Kick-off: small pneumatic angular gripper

Our customer supplies handling components to machine builders, who fit them into assembly and packing machines. It needs a two-finger angular gripper for light parts, sold from stock and mounted any way up. Plan for 3,000 a year.

**Work**
- Each finger swings from 10° inside parallel to 30° outside, within 2°. Both move together.
- Closing moment is 0.40 N m on each finger at 5 bar.
- At 5 bar it holds 0.15 kg by friction, 30 mm from the pivots, with a coefficient of 0.2 and a safety factor of 3.
- It runs 180 cycles a minute, with strokes and dwells equally long.
- Supply is filtered, unoiled air at 1.5 to 7 bar; proof pressure is 10.5 bar.
- A fitter may push 150 N on one fingertip without lasting damage.
- It works indoors, dry, at 5 to 60 °C.

**Room**
- Body within 40 x 24 x 48 mm; 70 mm tall at most over the fingers.
- Mass up to 120 g, since it often rides on a fast arm.

**Interfaces already on customers' machines**
- Broad face: two M4 threads, 24 mm apart, 23 mm above the base.
- One narrow face: two M4 threads, 13.5 mm apart, 18 mm above the base.
- Base: locating recess 17 H9, 1.5 mm deep, and two M4 threads on a diagonal, 22 by 13 mm.
- Air: M5 fittings.
- Jaws: two M3 screws per finger, 8 mm apart.
- Position sensing: the customer's own 4 mm round 24 V magnetic switches.

**Service**
The machine builder's fitter should be able to open the gripper and change its seals with hand tools.

**Cost**
Aim for a factory cost of 40 euros, assembled and tested.

**Means**
We are a general precision shop with machining, grinding, sheet metal, presses and assembly. Outside suppliers cover castings, mouldings in plastic, metal and rubber, profiles, forgings, sintered parts, gears, heat treatment, coatings and standard hardware.

**Design reasoning**

**What the air and the fitter ask for**

1. **Load cases.** Holding 0.15 kg needs 0.15 × 9.81 × 3 / (2 × 0.2) = 11 N a finger, or 0.33 N m at 30 mm. The rated 0.40 N m therefore governs. At 180 cycles a minute, each stroke has 0.083 s. The fitter's 150 N is the worst load on the levers.

**One piston, two fingers**

2. **Air both ways.** A return spring would save a port. But I estimate 16 N of breakaway friction. The spring must beat that, and the air must beat spring and friction, 32 N together. A 16 mm piston gives only 201 mm² × 0.15 MPa = 30 N at 1.5 bar. So the cylinder is double-acting: it pushes to open and pulls to close.

3. **Bore 16 mm, pivots 12.25 mm from the centre.** An 8 mm rod leaves 151 mm², so the pull at 5 bar is 75 N. With about 8 N lost in the seals, each finger gets (75 − 8) / 2 × 12.25 = 0.41 N m at its weakest point, where the arm is level. A 12 mm bore with a 6 mm rod gives 42 N and needs pivots 47 mm apart, too wide for the body. A 20 mm bore needs a ring groove of about 22 mm, which leaves 1 mm walls in the 24 mm allowed.

4. **Forks, not teeth.** A rack on the rod would work at a radius of only about 8.7 mm with these pivots, which gives 0.29 N m. It also adds gear cutting to three pieces. I use a fork on each finger, both driven by one cross pin in the rod's slotted head.

5. **Arms 5° below square.** The arms then swing from 15° below level to 25° above, and the stroke is 12.25 × (tan 15° + tan 25°) = 9 mm. Fully open, the forks stay 0.2 mm under the top face, clear of the work if the bumper gives less than that. With a square arm, the pin would rise to 34.7 + 12.25 × tan 30° = 41.8 mm, and the rod's head would stand 1 mm proud of the 43.5 mm body.

**Two forks on one pin**

6. **A roller for each fork.** The forks turn opposite ways, so one shared roller would skid. Each 3.6 mm roller rolls over about 1.3 mm of its fork.

7. **Arms side by side.** Each arm is 2 mm thick and lies just beside the middle plane. One finger turned half round therefore serves as the other: one part number, 6,000 a year, which helps the cost. The offset twists the rod by 141 / 2 × tan 25° × 2.1 = 69 N mm at 7 bar. The walls of its 4.2 mm slot, lying against the arms, take that.

8. **Hard steel levers.** The finger is 5.5 mm thick with a 3.5 mm pivot bore, so 1 mm is left outside the bore and no bush fits. C45, hardened at hub and fork, runs on a hardened 100Cr6 pin. The 150 N puts up to 150 × 26.5 / 12.25 = 324 N on a fork. I estimate 1,050 MPa at the fork's root, against about 1,500 MPa for this steel at 54 HRC. That is still to be tested.

**A body that is also the cylinder**

9. **Aluminium 6063-T6, extruded.** The body holds about 20 cm³ of metal: 54 g in aluminium, but 157 g in steel, over the whole allowance. The profile brings both switch grooves with it. A die casting needs a dearer tool, and its pores are a risk under air and anodising. The piston runs directly on the hard-anodised bore, which saves a liner.

10. **Size 36 x 21 x 43.5 mm.** The width leaves 4 mm outside each pivot hole for the set screws. The thickness leaves 2.0 mm beside the pressurised cap seat: 1.05 × 17.03 / (2 × 2.0) = 4.5 MPa at proof.

**Guiding the rod in little height**

11. **A short bronze bush and the piston's skirt.** The bush is 3.2 mm long. If one finger alone carries the load, fully open at 7 bar, 66 N pushes the pin sideways and the bush takes 66 × 21.0 / 7.6 = 182 N, or 8 MPa. A 150 N push on one open fingertip brings about 340 N, or 15 MPa. A longer bush would make the body taller. A U-cup seals the rod, held by a pressed retainer. Bush and retainer stop on shoulders: air pushes the bush home, and each opening stroke pushes the retainer home.

12. **A brass piston.** Brass runs well on the anodised bore and lets the ring magnet's field reach the switches. A non-magnetic washer covers the magnet.

13. **Rubber stops at both ends.** One 1 mm ring sits on the rod and one on the end cap. A retaining ring holds the cap; at proof it carries 1.05 × 228 = 239 N. A 150 N push inward on a closed fingertip, with 7 bar on, brings 324 × cos² 15° + 106 = 408 N.

**Making**

- Body: sawn from profile, milled, tumbled, bored in one chucking, hard-anodised 25 µm.
- Fingers: milled from flat bar, hardened, ground, blackened. A metal moulding tool would have only 6,000 pieces a year to pay for it, and the running faces would still need grinding.
- Rod: turned, slotted, ground, hard-chromed.
- Pivot pins, drive pin, rollers: turned 100Cr6, hardened, ground.
- Piston, bush, retainer, cap: turned.
- Washer: laser-cut. Bumpers: die-cut.
- Bought: O-rings, U-cup, magnet, retaining ring, screws.

The gripper has no cables. Hoses go to two M5 ports beside the left switch groove, and the switches slide in from the base.

**Assembly**

1. Press in the bush from the base, then fit the rod seal and press in its retainer.
2. Put both rollers in the rod's slot, press in the drive pin and add a bumper.
3. Fit seal, gasket, magnet and washer to the piston, then screw it to the rod.
4. Push this group in from the base. A relief in the bore lets the piston seal pass the lower air passage untouched.
5. Fit the cap and its ring.
6. Slide each finger in from its side onto its roller. Push in the pivot pins and lock each with two set screws.
7. Test leakage, starting pressure, angles and moment.

For service, an M3 screw draws out the cap once its ring is off; the piston follows when the fingers are out.

**Check against the brief**

- Swing: −10.1° to +30.0° on nominal sizes. The 2° allow 0.4 mm of piston travel when closed; bumper squash, bumper thickness and fork play have to be summed against that, then tested.
- Closing moment: 0.41 N m against 0.40, before pivot friction. The margin is thin and rests on the seal estimate; to be tested. If it falls short, the pivots must move out; the body may grow 2 mm a side.
- Payload: met at 5 bar by the same estimate; 13.7 N a finger holds 3.7 times the weight, against 3. Any way up: met, since the weight turns one finger with only 0.15 × 9.81 × 30 = 44 of its 410 N mm.
- 180 cycles a minute: to be tested. The piston needs about 110 mm/s. The body has no throttle, so each port needs a meter-out fitting.
- Start at 1.5 bar: 22.6 N of pull against an estimated 16 N; to be tested.
- Proof pressure: to be tested. The wall beside the cap is at 4.5 MPa, and the retaining ring carries 239 N.
- 150 N on a fingertip: to be tested, with the fork's root as the weak spot.
- Body 36 x 21 x 43.5 mm in 40 x 24 x 48, and height 61.3 mm in 70: met.
- Mass: met, about 100 g of 120.
- Interfaces: threads and recess met, at the brief's sizes. Air fittings over 8 mm wide overhang, since the ports lie 4 mm from the broad faces: the customer must be asked for its widest, or the body made thicker. The field at the switches is to be tested.
- 60 °C: the bush keeps its grip, since it loses 0.002 mm of at least 0.010 mm interference. Seals to be tested, also at 5 °C.
- Unoiled air: the grease from assembly must last; its life is to be tested.
- Seal change: met for piston and cap. Missed for the rod seal, which sits behind pressed pieces. Before release, the retainer must be made to screw in, so that a pin key can turn it out through the cylinder. At 1 mm thick it has room for two turns of a 0.5 mm thread at most, so its thickness, thread and key holes have to be worked out; this may make the body taller, for which 4.5 mm is left.
- Cost: not costed; due before release, against 40 euros. The single finger type, the profile and the liner-free bore serve it.

Three more limits remain. The grip is lost when the air fails, and a fast arm can then throw the part. The instructions must therefore call for a piloted check valve with a hand vent in the machine's closing line; its holding time is to be tested. The slot is open and the rod has no wiper, so dust from packing stays an open risk: a cover or wiper has to be worked out, unless the customer confirms clean places. The rod seal's groove needs the seal supplier's agreement. The model still has the pressed retainer and the seal groove not yet agreed.

design.py (build123d, millimetres) builds the pieces and their assembly, and ends with product, the parts list, where each made piece names the folder of its shop programs. Its other words: bodies: what moves as one, the first standing still; joins: how the copies of a body hold; joints: a tree, each at 0 in the pose drawn; flexible: thin and springy; stops: copies that meet at the end of a range; loops: pins that close a linkage; cables: drawn only; order: each copy with the way it comes from, and how far; show: about six seconds of the product at work; stands: false if it is held, hung or bolted down; mounted: what a wall, door or bench holds; along: threaded on before the wire is fixed; yearly: how many are made in a year; spec: the ratings, loads, sizes and flows of such a product; drives: what moves each axis; tools: tool points with their payload; tolerances: datums, sizes and fits that matter, by piece.

FILE: design.py
"""Pneumatic angular gripper: one double-acting 16 mm piston swings two lever fingers through two rollers in its slotted rod."""
from math import atan, cos, degrees, pi, radians, sin, tan

from build123d import *


# Threads and drilled holes
PITCH = {2.5: 0.45, 3: 0.5, 4: 0.7, 5: 0.8}  # ISO metric coarse
MOUTH = {2.5: 2.8, 3: 3.4, 4: 4.5, 5: 5.4}  # countersink at each thread
DRILL_POINT = 140
LEAD_IN, EDGE = 0.3, 0.2
SEAL_LEAD_ANGLE = 30
SEAL_RUN = 1 / tan(radians(SEAL_LEAD_ANGLE))  # length of a cone that a seal passes, for each millimetre of rise
SEAL_LEAD = LEAD_IN * SEAL_RUN

# Body
BODY_W, BODY_T, BODY_H = 36, 21, 43.5
BODY_CORNER, BODY_EDGE = 0.5, 0.2
SLOT_W, SLOT_FLOOR = 10, 29
GROOVE_MOUTH, GROOVE_W, GROOVE_DEPTH = 3, 4.4, 5  # T groove for a 4 mm cylinder switch; 4.2 wide at the least once extruded and anodised
GROOVE_LIP, GROOVE_RAMP, GROOVE_CORNER = 1.1, 0.3, 0.4
PIVOT_X, PIVOT_Z, PIVOT_D = 12.25, 34.7, 3.5
SET_M, SET_Y = 2.5, 8.4
SET_THREAD, SET_DRILL = 5.5, 6.4
MOUNT_M = 4  # ISO M4 x 0.7
FRONT_X, FRONT_Z = 12, 23
FRONT_THREAD, FRONT_DRILL = 6, 7.2  # blind, since the grooves lie behind them
SIDE_Y, SIDE_Z = 6.75, 18
MOUNT_THREAD, MOUNT_DRILL = 8, 10  # in the side and the base
BASE_HOLES = [(11, -6.5), (-11, 6.5)]
PORT_M, PORT_THREAD, PORT_DRILL = 5, 5, 6.5  # ISO M5 x 0.8 air ports for gasket fittings
OPEN_PORT, CLOSE_PORT = (-6.5, 5.9), (6.5, 20.8)  # y and z in the left side
PASSAGE_D, PASSAGE_DEPTH = 2, 15.5

# Cylinder
BORE_D, STROKE = 16, 9
RELIEF_D, RELIEF_TOP = 16.5, 7  # wider than the piston seal, which thus passes the lower passage untouched
RECESS_D, RECESS_DEPTH = 17.03, 1.5  # locating recess 17 H9, also once anodised, which runs on as the cap's seat
RING_GROOVE_D, RING_GROOVE_W = 17.8, 1.1  # DIN 472 for a 17 mm bore
RING_T, RING_W, RING_OFFSET, RING_GAP = 1, 1.6, 0.5, 3.6
RING_LUG_D, RING_EYE_D, RING_LUG_AT = 3.4, 1.7, (3.3, 5.8)
BUMPER_D, BUMPER_ID, BUMPER_T = 13, 7.5, 1  # one stretched onto the rod and one onto the cap

# Rod guide: bush, seal and retainer go straight into one stepped hole, from the cylinder
ROD_HOLE = 8
BUSH_SEAT, BUSH_D, BUSH_BORE = 9.6, 9.64, 8.02  # the press fit closes the bore to the rod hole's size
BUSH_FLANGE_D, BUSH_FLANGE_T = 10.9, 0.8  # stops the bush and backs the seal's heel
BUSH_SUNK = 0.4  # the bush ends under the slot's floor, clear of the closed forks
ROD_SEAL_D, ROD_SEAL_H, ROD_SEAL_ROOM = 11, 1.8, 2
ROD_SEAL_GRIP, ROD_SEAL_RELIEF, ROD_SEAL_LIP, ROD_SEAL_VEE = 0.15, 0.05, 0.45, 0.9
RETAINER_SEAT, RETAINER_D, RETAINER_ID, RETAINER_T = 13, 13.05, 8.8, 1  # pressed in; each opening stroke pushes it toward its shoulder
NOSE_D, NOSE_H = 10.8, 0.4  # keeps the seal's outer lip beyond the lead-in

# End cap
CAP_D, CAP_DISC, CAP_LAND = 16.95, 3, 0.8
CAP_GROOVE_D, CAP_GROOVE_W, CAP_SEAL_ID, CAP_CORD = 15.4, 1.3, 15, 1  # the seal is squeezed 18%
CAP_BOSS_D, CAP_BOSS_ROOT, CAP_BOSS_H = 8.2, 7.7, 0.6  # undercut, so that the bumper stays on
CAP_HUB_D = 7  # stands inside the retaining ring
PULL_M, PULL_THREAD, PULL_DRILL = 3, 2.5, 3.3  # ISO M3 x 0.5, blind: a screw in it draws the cap for service
CAP_FLOAT = 0.1  # the cap goes in this much further, so that the ring always finds its groove

# Piston group
PISTON_D, PISTON_DISC, PISTON_LAND = 15.92, 3.4, 0.8  # 0.055 of play in the anodised bore
PISTON_GROOVE_D, PISTON_GROOVE_W, PISTON_SEAL_ID, PISTON_CORD = 13.4, 1.85, 13, 1.5  # the seal is squeezed 13%, for low friction
SKIRT_ID = 14.2  # the skirt is the piston's bearing, and holds magnet and washer
PISTON_BOSS_D, PISTON_BOSS_H = 9.8, 1.6  # higher than the magnet, so that the screw clamps metal only
SOCKET_D, SOCKET_DEPTH = 6, 2.5
GASKET_ID, GASKET_CORD = 3.5, 1  # squeezed 20% under the spigot, it shuts the way through the screw's hole
SCREW_M, SCREW_L, SCREW_HOLE, SCREW_HEAD_D, SCREW_SUNK = 3, 10, 3.4, 6.72, 0.2  # ISO 10642
SCREW_KEY, SCREW_KEY_DEPTH = 2, 1.3
MAGNET_D, MAGNET_ID, MAGNET_H = 14, 10, 1.5
WASHER_D, WASHER_ID, WASHER_T = 13.9, 6.3, 0.5
ROD_D, SPIGOT_D, SPIGOT_L = 7.95, 5.97, 2.2  # the shank is 7.97 once chromed
ROD_THREAD, ROD_DRILL = 8, 9.5
ROD_PIN_Z = 19.4  # from the shoulder to the drive pin
ROD_CROWN, CROWN_LEAD = 2.8, 0.4  # above the drive pin; the head stays under the top face when open
CLEVIS_W, CLEVIS_BELOW = 4.2, 4.7  # the walls of the rod's slot lie on both arms and keep the rod from turning
NECK_D = 7.55  # sinks the edges of the slot's floor, so that they touch neither bush nor seal
DRIVE_PIN_D, DRIVE_PIN_L, DRIVE_PIN_HOLE = 2.02, 7.2, 2  # pressed into both ears, and short enough to pass the bush
ROLLER_D, ROLLER_BORE, ROLLER_W, ROLLER_EDGE = 3.6, 2.08, 2, 0.1  # one for each fork, since they turn opposite ways

# Fingers and their pins
FINGER_L, FINGER_T, FINGER_W = 26.5, 5.5, 9.92  # 0.055 of play between the anodised cheeks
FINGER_EDGE, TIP_R, HEEL_L, HEEL_R = 0.3, 0.5, 3.6, 1.5
JAW_M, JAW_HOLES = 3, (15.5, 23.5)  # ISO M3 x 0.5 for the user's jaws, from the pivot
ARM_DROP = 5  # the arm points this far below square, which keeps the forks under the top face
ARM_L, ARM_H, ARM_TIP_H, ARM_KNEE = 14.5, 7.2, 5.4, 11.4  # tapered from the knee to the tip
ARM_Y, ARM_T = 0.05, 2  # the two arms lie side by side in the rod's slot
HUB_L, THROAT_R, ARM_ROOT_R = 5, 2.2, 0.5
ARM_NECK, ARM_NECK_R = (7.5, -1.8), 4.5  # the underside clears the floors of both slots
FORK_W, FORK_ROOT = 3.65, 12.15
PIN_D, PIN_L, PIN_CHAMFER = 3.47, 20.8, 0.3
PIN_GROOVE_D, PIN_GROOVE_W = 3.25, 2.15  # takes the set screw's tip
SET_L, SET_KEY, SET_KEY_DEPTH = 3, 1.3, 1.2  # ISO 4026
POSE = 17.5

# Heights that follow
CAP_Z = RECESS_DEPTH + RING_T
SEAT_TOP = CAP_Z + CAP_DISC + CAP_FLOAT - SEAL_LEAD  # where the cone that stops the cap begins
SEAT_CONE = (RECESS_D - RELIEF_D) / 2 * SEAL_RUN
BORE_LOW = RELIEF_TOP + (RELIEF_D - BORE_D) / 2 * SEAL_RUN  # where the full bore begins
RING_GROOVE_TOP = RECESS_DEPTH + RING_GROOVE_W
WASHER_Z = PISTON_DISC + PISTON_BOSS_H  # in the piston
PISTON_H = WASHER_Z + WASHER_T
PISTON_LOW = CAP_Z + CAP_DISC + BUMPER_T
BORE_TOP = PISTON_LOW + PISTON_H + BUMPER_T + STROKE
RETAINER_TOP = BORE_TOP + RETAINER_T
BUSH_Z = RETAINER_TOP + NOSE_H + ROD_SEAL_ROOM
BUSH_SHOULDER, BUSH_L = BUSH_Z + BUSH_FLANGE_T, SLOT_FLOOR - BUSH_SUNK - BUSH_Z
CLEVIS_FLOOR, NECK_RUN = ROD_PIN_Z - CLEVIS_BELOW, (ROD_D - NECK_D) / 2 * SEAL_RUN  # on the rod
DRIVE_LOW = PISTON_LOW + PISTON_H + ROD_PIN_Z
ARM_RISE = POSE - ARM_DROP
DRIVE_Z = PIVOT_Z + PIVOT_X * tan(radians(ARM_RISE))
LIFT = DRIVE_Z - DRIVE_LOW
PISTON_Z = PISTON_LOW + LIFT
SHOULDER_Z = DRIVE_Z - ROD_PIN_Z
ROLLER_Y = ARM_Y + ARM_T / 2
CLOSED = ARM_DROP + degrees(atan((DRIVE_LOW - PIVOT_Z) / PIVOT_X))  # -10 degrees on each finger
OPEN = ARM_DROP + degrees(atan((DRIVE_LOW + STROKE - PIVOT_Z) / PIVOT_X))  # +30 degrees on each finger

ON_BASE = (Align.CENTER, Align.CENTER, Align.MIN)
UNDER_FACE = (Align.CENTER, Align.CENTER, Align.MAX)


def point_length(d):
    """Length of a drill's point."""
    return d / 2 / tan(radians(DRILL_POINT / 2))


def drilled_hole(d, depth):
    """A blind hole that ends in the drill's point, at each current location."""
    Cylinder(d / 2, depth, align=UNDER_FACE, mode=Mode.SUBTRACT)
    with Locations((0, 0, -depth)):
        Cone(0, d / 2, point_length(d), align=UNDER_FACE, mode=Mode.SUBTRACT)


def countersink(d, mouth):
    """A 90 degree chamfer on a hole, at each current location."""
    Cone(d / 2, mouth / 2, (mouth - d) / 2, align=UNDER_FACE, mode=Mode.SUBTRACT)


def tapped_hole(m, thread, drill):
    """A blind, countersunk thread at each current location."""
    Cylinder(m / 2, thread, align=UNDER_FACE, mode=Mode.SUBTRACT)
    drilled_hole(m - PITCH[m], drill)
    countersink(m, MOUTH[m])


def facing(normal, points):
    """Locations at the points, each with its z along the face's normal."""
    return Locations(*[Plane(origin=point, z_dir=normal) for point in points])


def body_section():
    """The extruded section, with a switch groove in each narrow side."""
    flank = [(0, GROOVE_MOUTH / 2), (-GROOVE_LIP, GROOVE_MOUTH / 2), (-GROOVE_LIP - GROOVE_RAMP, GROOVE_W / 2), (-GROOVE_DEPTH, GROOVE_W / 2)]
    with BuildSketch() as section:
        RectangleRounded(BODY_W, BODY_T, BODY_CORNER)
        with PolarLocations(BODY_W / 2, 2):  # the left groove is like the right one
            Polygon(*flank, *[(x, -y) for x, y in reversed(flank)], align=None, mode=Mode.SUBTRACT)
        in_grooves = section.vertices().filter_by_position(Axis.Y, -GROOVE_W, GROOVE_W).group_by(Axis.X)
        fillet([corner for group in in_grooves[1:-1] for corner in group], GROOVE_CORNER)
    return section.sketch


def guide_seats():
    """Radius and height along the stepped hole above the cylinder."""
    return [(RETAINER_SEAT / 2 + EDGE, BORE_TOP), (RETAINER_SEAT / 2, BORE_TOP + EDGE), (RETAINER_SEAT / 2, RETAINER_TOP),
            (ROD_SEAL_D / 2 + EDGE, RETAINER_TOP), (ROD_SEAL_D / 2, RETAINER_TOP + EDGE * SEAL_RUN), (ROD_SEAL_D / 2, BUSH_SHOULDER),
            (BUSH_SEAT / 2 + EDGE, BUSH_SHOULDER), (BUSH_SEAT / 2, BUSH_SHOULDER + EDGE), (BUSH_SEAT / 2, SLOT_FLOOR)]


def make_body():
    section = body_section()
    side, front = BODY_W / 2, BODY_T / 2
    with BuildPart() as body:
        # Block with the finger slot, its end edges broken
        with BuildSketch():
            RectangleRounded(BODY_W, BODY_T, BODY_CORNER)
        extrude(amount=BODY_H)
        with Locations((0, 0, SLOT_FLOOR)):
            Box(BODY_W, SLOT_W, BODY_H, align=ON_BASE, mode=Mode.SUBTRACT)
        levels = body.edges().group_by(Axis.Z)
        chamfer(levels[0] + levels[-1], BODY_EDGE)
        extrude(section, amount=BODY_H, mode=Mode.INTERSECT)

        # Recess, cylinder, and the seats of retainer, rod seal and bush, each with its lead-in
        with BuildSketch(Plane.XZ):
            Polygon((0, 0), (RECESS_D / 2 + LEAD_IN, 0), (RECESS_D / 2, LEAD_IN), (RECESS_D / 2, RING_GROOVE_TOP),
                    (RECESS_D / 2 + LEAD_IN, RING_GROOVE_TOP), (RECESS_D / 2, RING_GROOVE_TOP + SEAL_LEAD), (RECESS_D / 2, SEAT_TOP),
                    (RELIEF_D / 2, SEAT_TOP + SEAT_CONE), (RELIEF_D / 2, RELIEF_TOP), (BORE_D / 2, BORE_LOW), (BORE_D / 2, BORE_TOP),
                    *guide_seats(), (0, SLOT_FLOOR), align=None)
            with Locations((0, RECESS_DEPTH)):
                Rectangle(RING_GROOVE_D / 2, RING_GROOVE_W, align=Align.MIN)
        revolve(axis=Axis.Z, mode=Mode.SUBTRACT)

        # Pivot holes, led in from the rear, and their set screw threads
        with facing((0, 1, 0), [(x, front, PIVOT_Z) for x in (-PIVOT_X, PIVOT_X)]):
            Hole(PIVOT_D / 2)
            countersink(PIVOT_D, PIVOT_D + 2 * LEAD_IN)
        for way in (-1, 1):  # the left pair is like the right one
            with facing((way, 0, 0), [(way * side, y, PIVOT_Z) for y in (-SET_Y, SET_Y)]):
                tapped_hole(SET_M, SET_THREAD, SET_DRILL)

        # Mounting threads in the front, the right side and the base
        with facing((0, -1, 0), [(x, -front, FRONT_Z) for x in (-FRONT_X, FRONT_X)]):
            tapped_hole(MOUNT_M, FRONT_THREAD, FRONT_DRILL)
        with facing((1, 0, 0), [(side, y, SIDE_Z) for y in (-SIDE_Y, SIDE_Y)]):
            tapped_hole(MOUNT_M, MOUNT_THREAD, MOUNT_DRILL)
        with facing((0, 0, -1), [(x, y, 0) for x, y in BASE_HOLES]):
            tapped_hole(MOUNT_M, MOUNT_THREAD, MOUNT_DRILL)

        # Air ports, each with a passage to its end of the cylinder
        with facing((-1, 0, 0), [(-side, y, z) for y, z in (OPEN_PORT, CLOSE_PORT)]):
            tapped_hole(PORT_M, PORT_THREAD, PORT_DRILL)
            drilled_hole(PASSAGE_D, PASSAGE_DEPTH)
    return body.part


def on_arm(along, up):
    """A point of the lever's outline, from its place along the arm and above the fork's middle."""
    return tuple(Vector(-along, up).rotate(Axis.Z, ARM_DROP))[:2]


def finger_outline():
    """The lever seen along its pivot: the finger rises along y, the arm points to -x and a little down."""
    half, arm, tip = FINGER_T / 2, ARM_H / 2, ARM_TIP_H / 2
    heel, neck, tips = (half, -HEEL_L), on_arm(*ARM_NECK), [(half, FINGER_L), (-half, FINGER_L)]
    throat = (-half, arm / cos(radians(ARM_DROP)) - half * tan(radians(ARM_DROP)))
    with BuildSketch() as outline:
        Polygon(heel, *tips, throat, on_arm(ARM_KNEE, arm), on_arm(ARM_L, tip), on_arm(ARM_L, -tip), on_arm(ARM_KNEE, -arm), neck, align=None)
        for corner, radius in [(heel, HEEL_R), (throat, THROAT_R), (neck, ARM_NECK_R), (tips[0], TIP_R), (tips[1], TIP_R)]:
            fillet(outline.vertices().sort_by_distance((*corner, 0))[0], radius)
    return outline.sketch


def make_finger():
    """One piece serves both sides: turned half round, its arm lies beside the other one in the rod's slot."""
    outline = finger_outline()
    drop = (0, -ARM_DROP, 0)
    with BuildPart() as finger:
        extrude(Plane.XZ * outline, amount=FINGER_W / 2, both=True)
        sides = finger.edges().group_by(Axis.Y)
        chamfer(sides[0] + sides[-1], FINGER_EDGE)

        # Thin the arm from both sides, with a lead-in for the rod's slot
        with BuildSketch(Plane.XY.rotated(drop)) as waste:
            for face, way in ((ARM_Y, -1), (ARM_Y + ARM_T, 1)):
                Polygon((-HUB_L, face), (LEAD_IN - ARM_L, face), (-ARM_L - LEAD_IN, face - 2 * way * LEAD_IN),
                        (-ARM_L - LEAD_IN, way * FINGER_W), (-HUB_L, way * FINGER_W), align=None)
                fillet(waste.vertices().sort_by_distance((-HUB_L, face, 0))[0], ARM_ROOT_R)
        extrude(amount=ARM_H, both=True, mode=Mode.SUBTRACT)

        # Open the fork, with a lead-in for the roller
        with BuildSketch(Plane.XZ.rotated(drop)):
            with Locations((-ARM_L, 0)):
                SlotCenterToCenter(2 * (ARM_L - FORK_ROOT), FORK_W)
            mouth = FORK_W / 2 + 2 * LEAD_IN
            Polygon((-ARM_L - LEAD_IN, mouth), (-ARM_L - LEAD_IN, -mouth), (mouth - ARM_L - LEAD_IN, 0), align=None)
        extrude(amount=FINGER_W, both=True, mode=Mode.SUBTRACT)

        # Pivot bore and jaw threads, countersunk on both sides
        for way in (-1, 1):
            with facing((0, way, 0), [(0, way * FINGER_W / 2, 0)]):
                Hole(PIVOT_D / 2)
                countersink(PIVOT_D, PIVOT_D + 2 * LEAD_IN)
            with facing((way, 0, 0), [(way * FINGER_T / 2, 0, z) for z in JAW_HOLES]):
                Hole(JAW_M / 2)
                countersink(JAW_M, MOUTH[JAW_M])
    return finger.part


def make_pivot_pin():
    with BuildPart() as pin:
        Cylinder(PIN_D / 2, PIN_L)
        chamfer(pin.edges().filter_by(GeomType.CIRCLE), PIN_CHAMFER)
        with BuildSketch(Plane.XZ):
            with Locations((PIN_GROOVE_D / 2, -SET_Y), (PIN_GROOVE_D / 2, SET_Y)):
                Rectangle(PIN_D, PIN_GROOVE_W, align=(Align.MIN, Align.CENTER))
        revolve(axis=Axis.Z, mode=Mode.SUBTRACT)
    return pin.part


def make_piston_rod():
    r, spigot, top = ROD_D / 2, SPIGOT_D / 2, ROD_PIN_Z + ROD_CROWN
    with BuildPart() as rod:
        # Spigot, shoulder, shank, neck, and the head with a lead-in for the rod seal
        with BuildSketch(Plane.XZ):
            Polygon((0, top), (0, -SPIGOT_L), (spigot - LEAD_IN, -SPIGOT_L), (spigot, LEAD_IN - SPIGOT_L), (spigot, 0),
                    (r - LEAD_IN, 0), (r, SEAL_LEAD), (r, CLEVIS_FLOOR - NECK_RUN), (NECK_D / 2, CLEVIS_FLOOR), (r, CLEVIS_FLOOR + NECK_RUN),
                    (r, top - CROWN_LEAD * SEAL_RUN), (r - CROWN_LEAD, top), align=None)
        revolve(axis=Axis.Z)

        # The slot leaves two ears for the drive pin
        with Locations((0, 0, CLEVIS_FLOOR)):
            Box(2 * ROD_D, CLEVIS_W, top, align=ON_BASE, mode=Mode.SUBTRACT)
        with facing((0, 1, 0), [(0, r, ROD_PIN_Z)]):
            Hole(DRIVE_PIN_HOLE / 2)
            countersink(DRIVE_PIN_HOLE, DRIVE_PIN_HOLE + 2 * LEAD_IN)
        with facing((0, 0, -1), [(0, 0, -SPIGOT_L)]):
            tapped_hole(SCREW_M, ROD_THREAD, ROD_DRILL)
    return rod.part


def make_roller():
    with BuildPart() as roller:
        Cylinder(ROLLER_D / 2, ROLLER_W)
        Hole(ROLLER_BORE / 2)
        chamfer(roller.edges().filter_by(GeomType.CIRCLE), ROLLER_EDGE)
    return roller.part


def make_piston():
    with BuildPart() as piston:
        Cylinder(PISTON_D / 2, PISTON_H, align=ON_BASE)
        chamfer(piston.edges().filter_by(GeomType.CIRCLE), LEAD_IN)

        # Seal groove; inside the skirt, a recess for the washer and a ring pocket for the magnet
        with BuildSketch(Plane.XZ):
            with Locations((PISTON_GROOVE_D / 2, PISTON_LAND)):
                Rectangle(PISTON_D, PISTON_GROOVE_W, align=Align.MIN)
            Polygon((0, WASHER_Z), (PISTON_BOSS_D / 2, WASHER_Z), (PISTON_BOSS_D / 2, PISTON_DISC), (SKIRT_ID / 2, PISTON_DISC),
                    (SKIRT_ID / 2, PISTON_H - EDGE), (SKIRT_ID / 2 + EDGE, PISTON_H), (0, PISTON_H), align=None)
        revolve(axis=Axis.Z, mode=Mode.SUBTRACT)

        # Socket for the rod's spigot above, countersink for the screw below
        with Locations((0, 0, WASHER_Z)):
            CounterBoreHole(SCREW_HOLE / 2, SOCKET_D / 2, SOCKET_DEPTH)
            countersink(SOCKET_D, SOCKET_D + 2 * LEAD_IN)
        with facing((0, 0, -1), [(0, 0, 0)]):
            countersink(SCREW_HOLE, SCREW_HEAD_D + 2 * SCREW_SUNK)
    return piston.part


def make_guide_bush():
    with BuildPart() as bush:
        Cylinder(BUSH_D / 2, BUSH_L, align=ON_BASE)
        chamfer(bush.edges().sort_by(Axis.Z)[-1], EDGE)
        Cylinder(BUSH_FLANGE_D / 2, BUSH_FLANGE_T, align=ON_BASE)
        Hole(BUSH_BORE / 2)
        chamfer(bush.edges().filter_by(GeomType.CIRCLE).group_by(SortBy.RADIUS)[0], EDGE)
    return bush.part


def make_seal_retainer():
    with BuildPart() as retainer:
        Cylinder(RETAINER_D / 2, RETAINER_T, align=ON_BASE)
        chamfer(retainer.edges().sort_by(Axis.Z)[-1], EDGE)
        Cylinder(NOSE_D / 2, RETAINER_T + NOSE_H, align=ON_BASE)
        Hole(RETAINER_ID / 2)
    return retainer.part


def make_end_cap():
    r, top = CAP_D / 2, CAP_DISC + CAP_BOSS_H
    with BuildPart() as cap:
        # Hub below, rim with its seal groove, and the bumper's boss above
        with BuildSketch(Plane.XZ):
            Polygon((0, -RING_T), (CAP_HUB_D / 2 - EDGE, -RING_T), (CAP_HUB_D / 2, EDGE - RING_T), (CAP_HUB_D / 2, 0),
                    (r - EDGE, 0), (r, EDGE), (r, CAP_DISC - SEAL_LEAD), (r - LEAD_IN, CAP_DISC),
                    (CAP_BOSS_ROOT / 2, CAP_DISC), (CAP_BOSS_D / 2, top), (0, top), align=None)
            with Locations((CAP_GROOVE_D / 2, CAP_LAND)):
                Rectangle(CAP_D, CAP_GROOVE_W, align=Align.MIN, mode=Mode.SUBTRACT)
        revolve(axis=Axis.Z)
        with facing((0, 0, -1), [(0, 0, -RING_T)]):
            tapped_hole(PULL_M, PULL_THREAD, PULL_DRILL)
    return cap.part


def flat_ring(outer, inner, height):
    with BuildPart() as ring:
        with BuildSketch():
            Circle(outer / 2)
            Circle(inner / 2, mode=Mode.SUBTRACT)
        extrude(amount=height)
    return ring.part


def make_magnet_washer():
    return flat_ring(WASHER_D, WASHER_ID, WASHER_T)


def make_ring_magnet():
    return flat_ring(MAGNET_D, MAGNET_ID, MAGNET_H)


def make_bumper():
    return flat_ring(BUMPER_D, BUMPER_ID, BUMPER_T)


def o_ring(bore, cord):
    with BuildPart() as ring:
        Torus((bore + cord) / 2, cord / 2)  # at its free size, neither stretched nor squeezed
    return ring.part


def make_piston_seal():
    return o_ring(PISTON_SEAL_ID, PISTON_CORD)


def make_piston_gasket():
    return o_ring(GASKET_ID, GASKET_CORD)


def make_cap_seal():
    return o_ring(CAP_SEAL_ID, CAP_CORD)


def make_rod_seal():
    """A U-cup with its lips, as moulded, spread toward the chamber."""
    inner, outer = ROD_HOLE / 2, ROD_SEAL_D / 2
    with BuildPart() as seal:
        with BuildSketch(Plane.XZ):
            Polygon((inner - ROD_SEAL_GRIP, 0), (inner - ROD_SEAL_GRIP + ROD_SEAL_LIP, 0), ((inner + outer) / 2, ROD_SEAL_VEE),
                    (outer + ROD_SEAL_GRIP - ROD_SEAL_LIP, 0), (outer + ROD_SEAL_GRIP, 0),
                    (outer - ROD_SEAL_RELIEF, ROD_SEAL_H), (inner + ROD_SEAL_RELIEF, ROD_SEAL_H), align=None)
        revolve(axis=Axis.Z)
    return seal.part


def make_retaining_ring():
    lug_x, lug_y = RING_LUG_AT
    with BuildPart() as ring:
        with BuildSketch():
            Circle(RING_GROOVE_D / 2)
            with Locations((0, RING_OFFSET)):
                Circle(RING_GROOVE_D / 2 - RING_W, mode=Mode.SUBTRACT)
            with Locations((-lug_x, lug_y), (lug_x, lug_y)):
                Circle(RING_LUG_D / 2)
                Circle(RING_EYE_D / 2, mode=Mode.SUBTRACT)
            Rectangle(RING_GAP, RING_GROOVE_D, align=(Align.CENTER, Align.MIN), mode=Mode.SUBTRACT)
        extrude(amount=RING_T)
    return ring.part


def make_drive_pin():
    with BuildPart() as pin:
        Cylinder(DRIVE_PIN_D / 2, DRIVE_PIN_L)
        chamfer(pin.edges().filter_by(GeomType.CIRCLE), EDGE)
    return pin.part


def make_piston_screw():
    with BuildPart() as screw:
        Cylinder(SCREW_M / 2, SCREW_L, align=UNDER_FACE)
        chamfer(screw.edges().sort_by(Axis.Z)[0], LEAD_IN)
        Cone(SCREW_M / 2, SCREW_HEAD_D / 2, (SCREW_HEAD_D - SCREW_M) / 2, align=UNDER_FACE)
        with BuildSketch():
            RegularPolygon(SCREW_KEY / 2, 6, major_radius=False)
        extrude(amount=-SCREW_KEY_DEPTH, mode=Mode.SUBTRACT)
    return screw.part


def make_set_screw():
    with BuildPart() as screw:
        Cylinder(SET_M / 2, SET_L, align=UNDER_FACE)
        chamfer(screw.edges().sort_by(Axis.Z)[0], LEAD_IN)
        with BuildSketch():
            RegularPolygon(SET_KEY / 2, 6, major_radius=False)
        extrude(amount=-SET_KEY_DEPTH, mode=Mode.SUBTRACT)
    return screw.part


if __name__ == "__main__":
    finger, pivot_pin, set_screw, roller, bumper = make_finger(), make_pivot_pin(), make_set_screw(), make_roller(), make_bumper()
    set_x = PIVOT_X + PIN_GROOVE_D / 2 + SET_L
    gasket_z = (SHOULDER_Z - SPIGOT_L + PISTON_Z + WASHER_Z - SOCKET_DEPTH) / 2
    assembly = Compound(children=[
        Location() * make_body(),  # Body-1
        Location((PIVOT_X, 0, PIVOT_Z), (0, POSE, 0)) * finger,  # Finger-1
        Location((-PIVOT_X, 0, PIVOT_Z), (0, -POSE, 180)) * finger,  # Finger-2
        *[Location((way * PIVOT_X, 0, PIVOT_Z), (90, 0, 0)) * pivot_pin for way in (1, -1)],  # Pivot pin
        *[Location((way * set_x, y, PIVOT_Z), (0, way * 90, 0)) * set_screw for way in (1, -1) for y in (-SET_Y, SET_Y)],  # Set screw
        Location((0, 0, SHOULDER_Z)) * make_piston_rod(),  # Piston rod-1
        Location((0, 0, DRIVE_Z), (90, 0, 0)) * make_drive_pin(),  # Drive pin-1
        *[Location((0, way * ROLLER_Y, DRIVE_Z), (90, 0, 0)) * roller for way in (1, -1)],  # Roller
        *[Location((0, 0, z)) * bumper for z in (SHOULDER_Z, CAP_Z + CAP_DISC)],  # Bumper
        Location((0, 0, PISTON_Z + WASHER_Z)) * make_magnet_washer(),  # Magnet washer-1
        Location((0, 0, PISTON_Z + PISTON_DISC)) * make_ring_magnet(),  # Ring magnet-1
        Location((0, 0, PISTON_Z)) * make_piston(),  # Piston-1
        Location((0, 0, PISTON_Z + PISTON_LAND + PISTON_GROOVE_W / 2)) * make_piston_seal(),  # Piston seal-1
        Location((0, 0, gasket_z)) * make_piston_gasket(),  # Piston gasket-1
        Location((0, 0, PISTON_Z + SCREW_SUNK), (180, 0, 0)) * make_piston_screw(),  # Piston screw-1
        Location((0, 0, BUSH_Z)) * make_guide_bush(),  # Guide bush-1
        Location((0, 0, BUSH_Z - ROD_SEAL_H)) * make_rod_seal(),  # Rod seal-1
        Location((0, 0, BORE_TOP)) * make_seal_retainer(),  # Seal retainer-1
        Location((0, 0, CAP_Z)) * make_end_cap(),  # End cap-1
        Location((0, 0, CAP_Z + CAP_LAND + CAP_GROOVE_W / 2)) * make_cap_seal(),  # Cap seal-1
        Location((0, 0, RECESS_DEPTH)) * make_retaining_ring(),  # Retaining ring-1
    ])

# Ratings
RATED_BAR, TOP_BAR, PROOF_BAR = 5, 7, 10.5
PUSH_AREA = pi / 4 * BORE_D ** 2
PULL_AREA = PUSH_AREA - pi / 4 * ROD_HOLE ** 2
PULL = round(PULL_AREA * RATED_BAR / 10)  # 75 N, or 0.46 N m on each finger before friction
PULL_TOP = round(PULL_AREA * TOP_BAR / 10)  # 106 N
CLOSING_MOMENT = 400  # N mm on each finger at the rated pressure, with about 8 N lost in the seals
PISTON_SPEED = 110  # mm/s, as set on the throttle fittings, for 180 cycles a minute with equal dwells
PAYLOAD, GRIP_DISTANCE = 0.15, 30  # kg, held by the user's jaws this far from the pivots
LOAD_AT = sum(JAW_HOLES) / 2
FINGER_LOAD = round(PULL_TOP / 2 * PIVOT_X / LOAD_AT)  # 33 N between the jaw threads at the top pressure
HAND_LOAD = 150  # N on one fingertip
LEAN_SIN, LEAN_COS = sin(radians(POSE)), cos(radians(POSE))
RISE_SIN, RISE_COS = sin(radians(ARM_RISE)), cos(radians(ARM_RISE))
FORK_OUT = ARM_L + ROLLER_D / 2 - PIVOT_X / RISE_COS  # a finger moves this far along its fork to leave its roller
SHUT, WIDE = -LIFT, STROKE - LIFT


def on_finger(way, along):
    """A point on the gripping face of the right (1) or left (-1) finger."""
    return [way * (PIVOT_X + along * LEAN_SIN - FINGER_T / 2 * LEAN_COS), 0, PIVOT_Z + along * LEAN_COS + FINGER_T / 2 * LEAN_SIN]


product = {
    "name": "Pneumatic angular gripper, 16 mm bore",
    "yearly": 3000,
    "pieces": {
        "Body": {"folder": "body", "material": "aluminium 6063-T6", "finish": "anodised aluminium"},
        "Finger": {"folder": "finger", "material": "steel C45", "finish": "blackened steel"},
        "Pivot pin": {"folder": "pivot_pin", "material": "bearing steel 100Cr6", "finish": "blackened steel"},
        "Piston rod": {"folder": "piston_rod", "material": "steel C45", "finish": "chrome"},
        "Drive pin": {"folder": "drive_pin", "material": "bearing steel 100Cr6", "finish": "steel"},
        "Roller": {"folder": "roller", "material": "bearing steel 100Cr6", "finish": "steel"},
        "Guide bush": {"folder": "guide_bush", "material": "phosphor bronze", "finish": "bronze"},
        "Seal retainer": {"folder": "seal_retainer", "material": "brass C360", "finish": "brass"},
        "Piston": {"folder": "piston", "material": "brass C360", "finish": "brass"},
        "Magnet washer": {"folder": "magnet_washer", "material": "stainless steel 304", "finish": "stainless steel"},
        "End cap": {"folder": "end_cap", "material": "aluminium 6061-T6", "finish": "anodised aluminium"},
        "Bumper": {"folder": "bumper", "material": "rubber NBR", "finish": "black rubber"},
        "Set screw": {"bought": "ISO4026 M2.5x3", "finish": "blackened steel"},
        "Piston screw": {"bought": "ISO10642 M3x10", "material": "stainless steel 304", "finish": "stainless steel"},
        "Ring magnet": {"bought": "NdFeB ring magnet 14 x 10 x 1.5, N35, axial, nickel-plated", "material": "NdFeB", "finish": "nickel", "grams": 0.85},
        "Piston seal": {"bought": "ORING 13x1.5", "material": "rubber NBR", "finish": "black rubber"},
        "Piston gasket": {"bought": "ORING 3.5x1", "material": "rubber NBR", "finish": "black rubber"},
        "Cap seal": {"bought": "ORING 15x1", "material": "rubber NBR", "finish": "black rubber"},
        "Rod seal": {"bought": "U-cup rod seal 8 x 11 x 1.8, NBR 70 Shore A", "material": "rubber NBR", "finish": "black rubber", "grams": 0.1},
        "Retaining ring": {"bought": "internal circlip DIN 472 17 x 1", "material": "spring steel", "finish": "nickel", "grams": 0.6, "flexible": True},
    },
    "bodies": {
        "housing": ["Body-1"],
        "piston": ["Piston-1", "Piston rod-1", "Drive pin-1", "Piston screw-1", "Magnet washer-1", "Ring magnet-1", "Bumper-1",
                   "Piston seal-1", "Piston gasket-1"],
        "right finger": ["Finger-1"],
        "left finger": ["Finger-2"],
        "right roller": ["Roller-1"],
        "left roller": ["Roller-2"],
    },
    "joins": [["Drive pin-1", "Piston rod-1", "press"], ["Bumper-1", "Piston rod-1", "press"], ["Bumper-2", "End cap-1", "press"],
              ["Guide bush-1", "Body-1", "press"], ["Seal retainer-1", "Body-1", "press"]],
    "joints": [
        {"name": "piston", "type": "slide", "on": "housing", "moves": "piston", "at": [0, 0, PISTON_Z], "axis": [0, 0, 1], "range": [SHUT, WIDE]},
        *[{"name": name, "type": "hinge", "on": "housing", "moves": name, "at": [way * PIVOT_X, 0, PIVOT_Z], "axis": [0, way, 0],
           "range": [CLOSED - POSE, OPEN - POSE]} for name, way in (("right finger", 1), ("left finger", -1))],
        *[{"name": name, "type": "hinge", "on": "piston", "moves": name, "at": [0, way * ROLLER_Y, DRIVE_Z], "axis": [0, way, 0]}
          for name, way in (("right roller", 1), ("left roller", -1))],
    ],
    "loops": [{"between": [f"{side} finger", f"{side} roller"], "type": "slot", "at": [0, way * ROLLER_Y, DRIVE_Z], "axis": [0, 1, 0],
               "along": [way * RISE_COS, 0, -RISE_SIN]} for side, way in (("right", 1), ("left", -1))],
    "stops": [{"joint": "piston", "at": SHUT, "between": ["Piston-1", "Bumper-2"]},
              {"joint": "piston", "at": WIDE, "between": ["Bumper-1", "Seal retainer-1"]}],
    # The cylinder is the only drive. Rated and peak are its pull at 5 and 7 bar before friction; it pushes with 101 and 141 N
    "drives": [{"joint": "piston", "by": ["Body-1", "Piston-1"], "rated": PULL, "peak": PULL_TOP, "speed": PISTON_SPEED, "brake": False}],
    # The work hangs between both fingers; its whole weight is put on one
    "tools": [{"on": "Finger-1", "at": on_finger(1, GRIP_DISTANCE), "payload_kg": PAYLOAD}],
    # Supply: filtered air at 1.5 to 7 bar from the machine's 5/2 valve. The lower port opens the fingers, the upper one closes them.
    # The body has no speed needle: each port needs the user's M5 meter-out throttle fitting, set for a stroke of 0.08 s or more.
    # Lubrication: lithium soap grease NLGI 2 at assembly, so the air needs no oil. Regrease rollers, forks and pivots through the open slot.
    # There is no electric rail, board or cable. The user's 24 V switches slide into the grooves and sense the ring magnet.
    # Nothing holds the grip once the air fails: that needs a check valve on the machine.
    "cables": [],
    "order": [
        {"put": ["Body-1"]},
        {"put": ["Guide bush-1"], "from": [0, 0, -1], "travel": 32},  # on a stepped mandrel, like the next two
        {"put": ["Rod seal-1"], "from": [0, 0, -1], "travel": 30},  # greased, heel first
        {"put": ["Seal retainer-1"], "from": [0, 0, -1], "travel": 28},
        {"group": "rod", "steps": [{"put": ["Piston rod-1"]},
                                   {"put": ["Roller-1"], "from": [0, 0, 1], "travel": 8},  # both greased, and held in line by a V-blade in the slot
                                   {"put": ["Roller-2"], "from": [0, 0, 1], "travel": 8},
                                   {"put": ["Drive pin-1"], "from": [0, 1, 0], "travel": 10},  # the blade fills the slot and backs the ear
                                   {"put": ["Bumper-1"], "from": [0, 0, -1], "travel": 6}]},
        # The piston is built on the bench, pocket up; a blade in the rod's slot holds it against the screw
        {"group": "piston", "steps": [{"put": ["Piston-1"]},
                                      {"put": ["Piston seal-1"], "from": [0, 0, -1], "travel": 6},  # stretched over the land
                                      {"put": ["Piston gasket-1"], "from": [0, 0, 1], "travel": 6},
                                      {"put": ["Ring magnet-1"], "from": [0, 0, 1], "travel": 6},
                                      {"put": ["Magnet washer-1"], "from": [0, 0, 1], "travel": 6},
                                      {"put": ["@rod"], "from": [0, 0, 1], "travel": 6},
                                      {"put": ["Piston screw-1"], "from": [0, 0, -1], "travel": 12}]},
        {"put": ["@piston"], "from": [0, 0, -1], "travel": 45},  # bore, bush and seals greased; pushed in head first, its slot along the body's
        {"group": "cap", "steps": [{"put": ["End cap-1"]},
                                   {"put": ["Cap seal-1"], "from": [0, 0, 1], "travel": 6},  # stretched over the land
                                   {"put": ["Bumper-2"], "from": [0, 0, 1], "travel": 6}]},
        {"put": ["@cap"], "from": [0, 0, -1], "travel": 12},
        {"put": ["Retaining ring-1"], "from": [0, 0, -1], "travel": 8},  # drawn together with pliers to enter
        # Forks, flanks and pivot bores are greased
        *[{"put": [name], "path": [[way * FORK_OUT * RISE_COS, 0, -FORK_OUT * RISE_SIN], [way * 20, 0, 0]]}
          for name, way in (("Finger-1", 1), ("Finger-2", -1))],
        {"put": ["Pivot pin-1", "Pivot pin-2"], "from": [0, 1, 0], "travel": 25},
        {"put": ["Set screw-1", "Set screw-2"], "from": [1, 0, 0], "travel": 8},
        {"put": ["Set screw-3", "Set screw-4"], "from": [-1, 0, 0], "travel": 8},
    ],
    "show": [
        {"move": {"piston": WIDE}, "seconds": 0.7},
        {"move": {"piston": SHUT}, "seconds": 1.4},
        {"move": {"piston": SHUT}, "seconds": 0.6},
        {"move": {"piston": WIDE}, "seconds": 1.2},
        {"move": {"piston": SHUT}, "seconds": 0.5},
        {"move": {"piston": WIDE}, "seconds": 0.5},
        {"move": {"piston": SHUT}, "seconds": 0.5},
        {"move": {"piston": 0}, "seconds": 0.6},
    ],
    # Both press fits are held to H7/h7, so that they are tight at every limit
    "tolerances": {
        "Body": {"features": [{"at": [BUSH_SEAT / 2, 0, (BUSH_SHOULDER + SLOT_FLOOR) / 2], "size": "H7", "ra": 0.8},
                              {"at": [RETAINER_SEAT / 2, 0, BORE_TOP + RETAINER_T / 2], "size": "H7", "ra": 0.8}]},
        "Guide bush": {"features": [{"at": [BUSH_D / 2, 0, BUSH_L / 2], "size": "h7", "ra": 0.8}]},
        "Seal retainer": {"features": [{"at": [RETAINER_D / 2, 0, RETAINER_T / 2], "size": "h7", "ra": 0.8}]},
    },
    "stands": False,
    "mounted": ["Body-1"],
    "spec": {
        "size": [46, BODY_T, 60.5],
        "grams": 100,
        "mates": [["Body-1", "M5"], ["Body-1", "M4"], ["Finger-1", "M3"], ["Finger-2", "M3"], ["End cap-1", "M3"]],
        "work": [{"drive": "piston", "by": "fluid", "out": name, "travel": 40, "newtons": CLOSING_MOMENT, "rated": PULL}
                 for name in ("right finger", "left finger")],
        # Each port leads to its own chamber and ends there: the piston parts the two
        "flows": [{"of": "air", "bar": TOP_BAR, "in": [1 - BODY_W / 2, *port], "out": [0, port[0], z], "bore": 1.5}
                  for port, z in ((OPEN_PORT, (PISTON_LOW + PISTON_Z) / 2), (CLOSE_PORT, CLOSE_PORT[1]))],
        "loads": [{"in": "Body-1", "bar": PROOF_BAR},
                  {"on": "Finger-1", "newtons": HAND_LOAD, "way": [LEAN_COS, 0, -LEAN_SIN], "at": on_finger(1, FINGER_L)},
                  *[{"on": name, "newtons": FINGER_LOAD, "way": [way * LEAN_COS, 0, -LEAN_SIN], "at": on_finger(way, LOAD_AT)}
                    for name, way in (("Finger-1", 1), ("Finger-2", -1))]],
    },
}
